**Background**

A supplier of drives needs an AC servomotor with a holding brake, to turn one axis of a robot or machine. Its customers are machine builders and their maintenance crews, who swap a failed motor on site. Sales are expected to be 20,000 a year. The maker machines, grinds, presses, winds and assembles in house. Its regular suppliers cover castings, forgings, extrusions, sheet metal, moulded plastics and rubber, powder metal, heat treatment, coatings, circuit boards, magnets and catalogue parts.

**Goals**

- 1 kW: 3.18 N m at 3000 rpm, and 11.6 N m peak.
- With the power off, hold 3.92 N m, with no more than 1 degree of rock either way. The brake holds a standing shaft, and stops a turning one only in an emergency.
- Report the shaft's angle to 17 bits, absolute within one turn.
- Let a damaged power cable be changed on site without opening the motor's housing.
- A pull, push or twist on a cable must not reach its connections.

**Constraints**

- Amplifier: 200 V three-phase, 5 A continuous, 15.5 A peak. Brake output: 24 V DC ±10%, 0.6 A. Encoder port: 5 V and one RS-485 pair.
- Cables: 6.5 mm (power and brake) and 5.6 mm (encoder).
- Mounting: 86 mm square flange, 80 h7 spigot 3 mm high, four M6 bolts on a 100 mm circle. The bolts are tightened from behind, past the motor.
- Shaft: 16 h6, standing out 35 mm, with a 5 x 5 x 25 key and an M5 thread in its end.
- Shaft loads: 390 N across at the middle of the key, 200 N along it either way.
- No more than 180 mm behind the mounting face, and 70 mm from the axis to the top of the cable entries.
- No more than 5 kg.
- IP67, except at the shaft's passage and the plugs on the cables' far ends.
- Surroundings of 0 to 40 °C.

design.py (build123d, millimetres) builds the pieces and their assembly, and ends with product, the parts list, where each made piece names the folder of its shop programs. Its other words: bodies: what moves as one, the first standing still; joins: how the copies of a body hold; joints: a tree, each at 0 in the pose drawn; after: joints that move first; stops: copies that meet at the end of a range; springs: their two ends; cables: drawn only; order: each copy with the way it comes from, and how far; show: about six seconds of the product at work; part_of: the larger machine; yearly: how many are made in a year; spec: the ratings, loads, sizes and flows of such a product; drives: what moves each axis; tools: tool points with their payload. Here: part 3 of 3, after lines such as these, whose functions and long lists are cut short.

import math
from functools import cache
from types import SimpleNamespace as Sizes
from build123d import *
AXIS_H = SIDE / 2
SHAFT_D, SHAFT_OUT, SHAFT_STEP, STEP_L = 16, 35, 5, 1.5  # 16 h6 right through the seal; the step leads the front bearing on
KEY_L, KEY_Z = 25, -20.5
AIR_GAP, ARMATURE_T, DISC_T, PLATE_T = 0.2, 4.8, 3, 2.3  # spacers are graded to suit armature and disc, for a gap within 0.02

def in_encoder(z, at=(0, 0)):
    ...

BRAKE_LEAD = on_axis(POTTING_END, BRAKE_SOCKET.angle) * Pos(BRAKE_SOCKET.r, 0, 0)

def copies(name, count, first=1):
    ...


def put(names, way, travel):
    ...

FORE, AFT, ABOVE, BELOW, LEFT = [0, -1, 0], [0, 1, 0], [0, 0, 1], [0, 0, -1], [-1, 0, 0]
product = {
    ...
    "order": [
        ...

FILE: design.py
        # The pin's round end finds the yoke's notch while the hot frame is still loose
        put("Stator pin-1", ABOVE, 15), put("@stator", AFT, 105),
        put("Earth tag-1", ABOVE, 20), put("Earth lock washer-1", ABOVE, 20), put("Earth screw-1", ABOVE, 25),
        put("Power header-1", ABOVE, 20), put("Lid seal-1", ABOVE, 20), put("Terminal lid-1", ABOVE, 20), put(copies("Lid screw", 4), ABOVE, 25),
        # The header's leads now hang in the frame's open rear end, where the phases are soldered, their wells sealed, and the brake's socket fixed
        put("Brake socket-1", AFT, 20), put("Shim ring-1", AFT, 115), put("Wave washer-1", AFT, 115),
        # A jig leads the rotor in on its axis. With the bracket 35 mm off and turned, the brake is plugged in; turning it back lays the lead round the collar
        {"put": ["Brake lead plug-1"], "path": [list(BRAKE_LEAD.y_axis.direction * 5), [0, 20, 0]]},
        put("@rotor unit", AFT, 155), put(copies("Bracket screw", 4), AFT, 50),
        # The heights of the inner ring, of the disc on its hub and of the reticle on its base are gauged, and the shim is chosen from them
        put("@encoder base", AFT, 15), put("Encoder shim-1", AFT, 20), put("@code disc", AFT, 20), put("Encoder hub screw-1", AFT, 20),
        put("@encoder board", AFT, 15), put(copies("Encoder screw", 3), AFT, 25),
        put("Encoder lead plug-1", list(in_encoder(0).y_axis.direction), 15),
        put("@cover", AFT, 45), put(copies("Cover screw", 4), AFT, 50),
        put("Power gasket-1", ABOVE, 15), put("@Power outlet", ABOVE, 15), put(copies("Power outlet screw", 4), ABOVE, 30),
        # On test, a direct current pulls the rotor to a pole, and that angle is stored in the encoder as its zero, with the corrections for its tracks
        # A thin sleeve on the shaft's end carries the seal's lip over the keyway
        put("Shaft seal-1", FORE, 45), put("Output key-1", ABOVE, 45), put(["Rating label-1", "Conformity label-1"], LEFT, 10),
        put(["Power cable plug-1", "Encoder cable plug-1"], AFT, 20),
    ],
    "show": [{"move": {"brake": AIR_GAP}, "seconds": 0.4}, {"move": {"shaft": 90}, "seconds": 0.7}, {"move": {"shaft": 180}, "seconds": 0.7},
             {"move": {"shaft": 1080}, "seconds": 2, "steady": True}, {"move": {"shaft": 0}, "seconds": 1.8}, {"move": {"brake": 0}, "seconds": 0.4}],
    "spec": {"grams": 4460, "volts": 200, "watts": 1000, "mates": [["Frame-1", "PCD 100"], ["Shaft-1", "M5"]],
             "ip": 67,  # but for the shaft's passage and the cable plugs
             "loads": [{"joint": "shaft", "newton_metres": 11.6}, {"on": "Shaft-1", "newtons": 390, "way": BELOW, "at": [0, KEY_Z, AXIS_H]},
                       {"on": "Shaft-1", "newtons": 200, "way": FORE, "at": [0, -SHAFT_OUT, AXIS_H]}]},
}
for name, piece in product["pieces"].items():
    if "bought" not in piece:
        piece["folder"] = name.lower().replace(" ", "_")
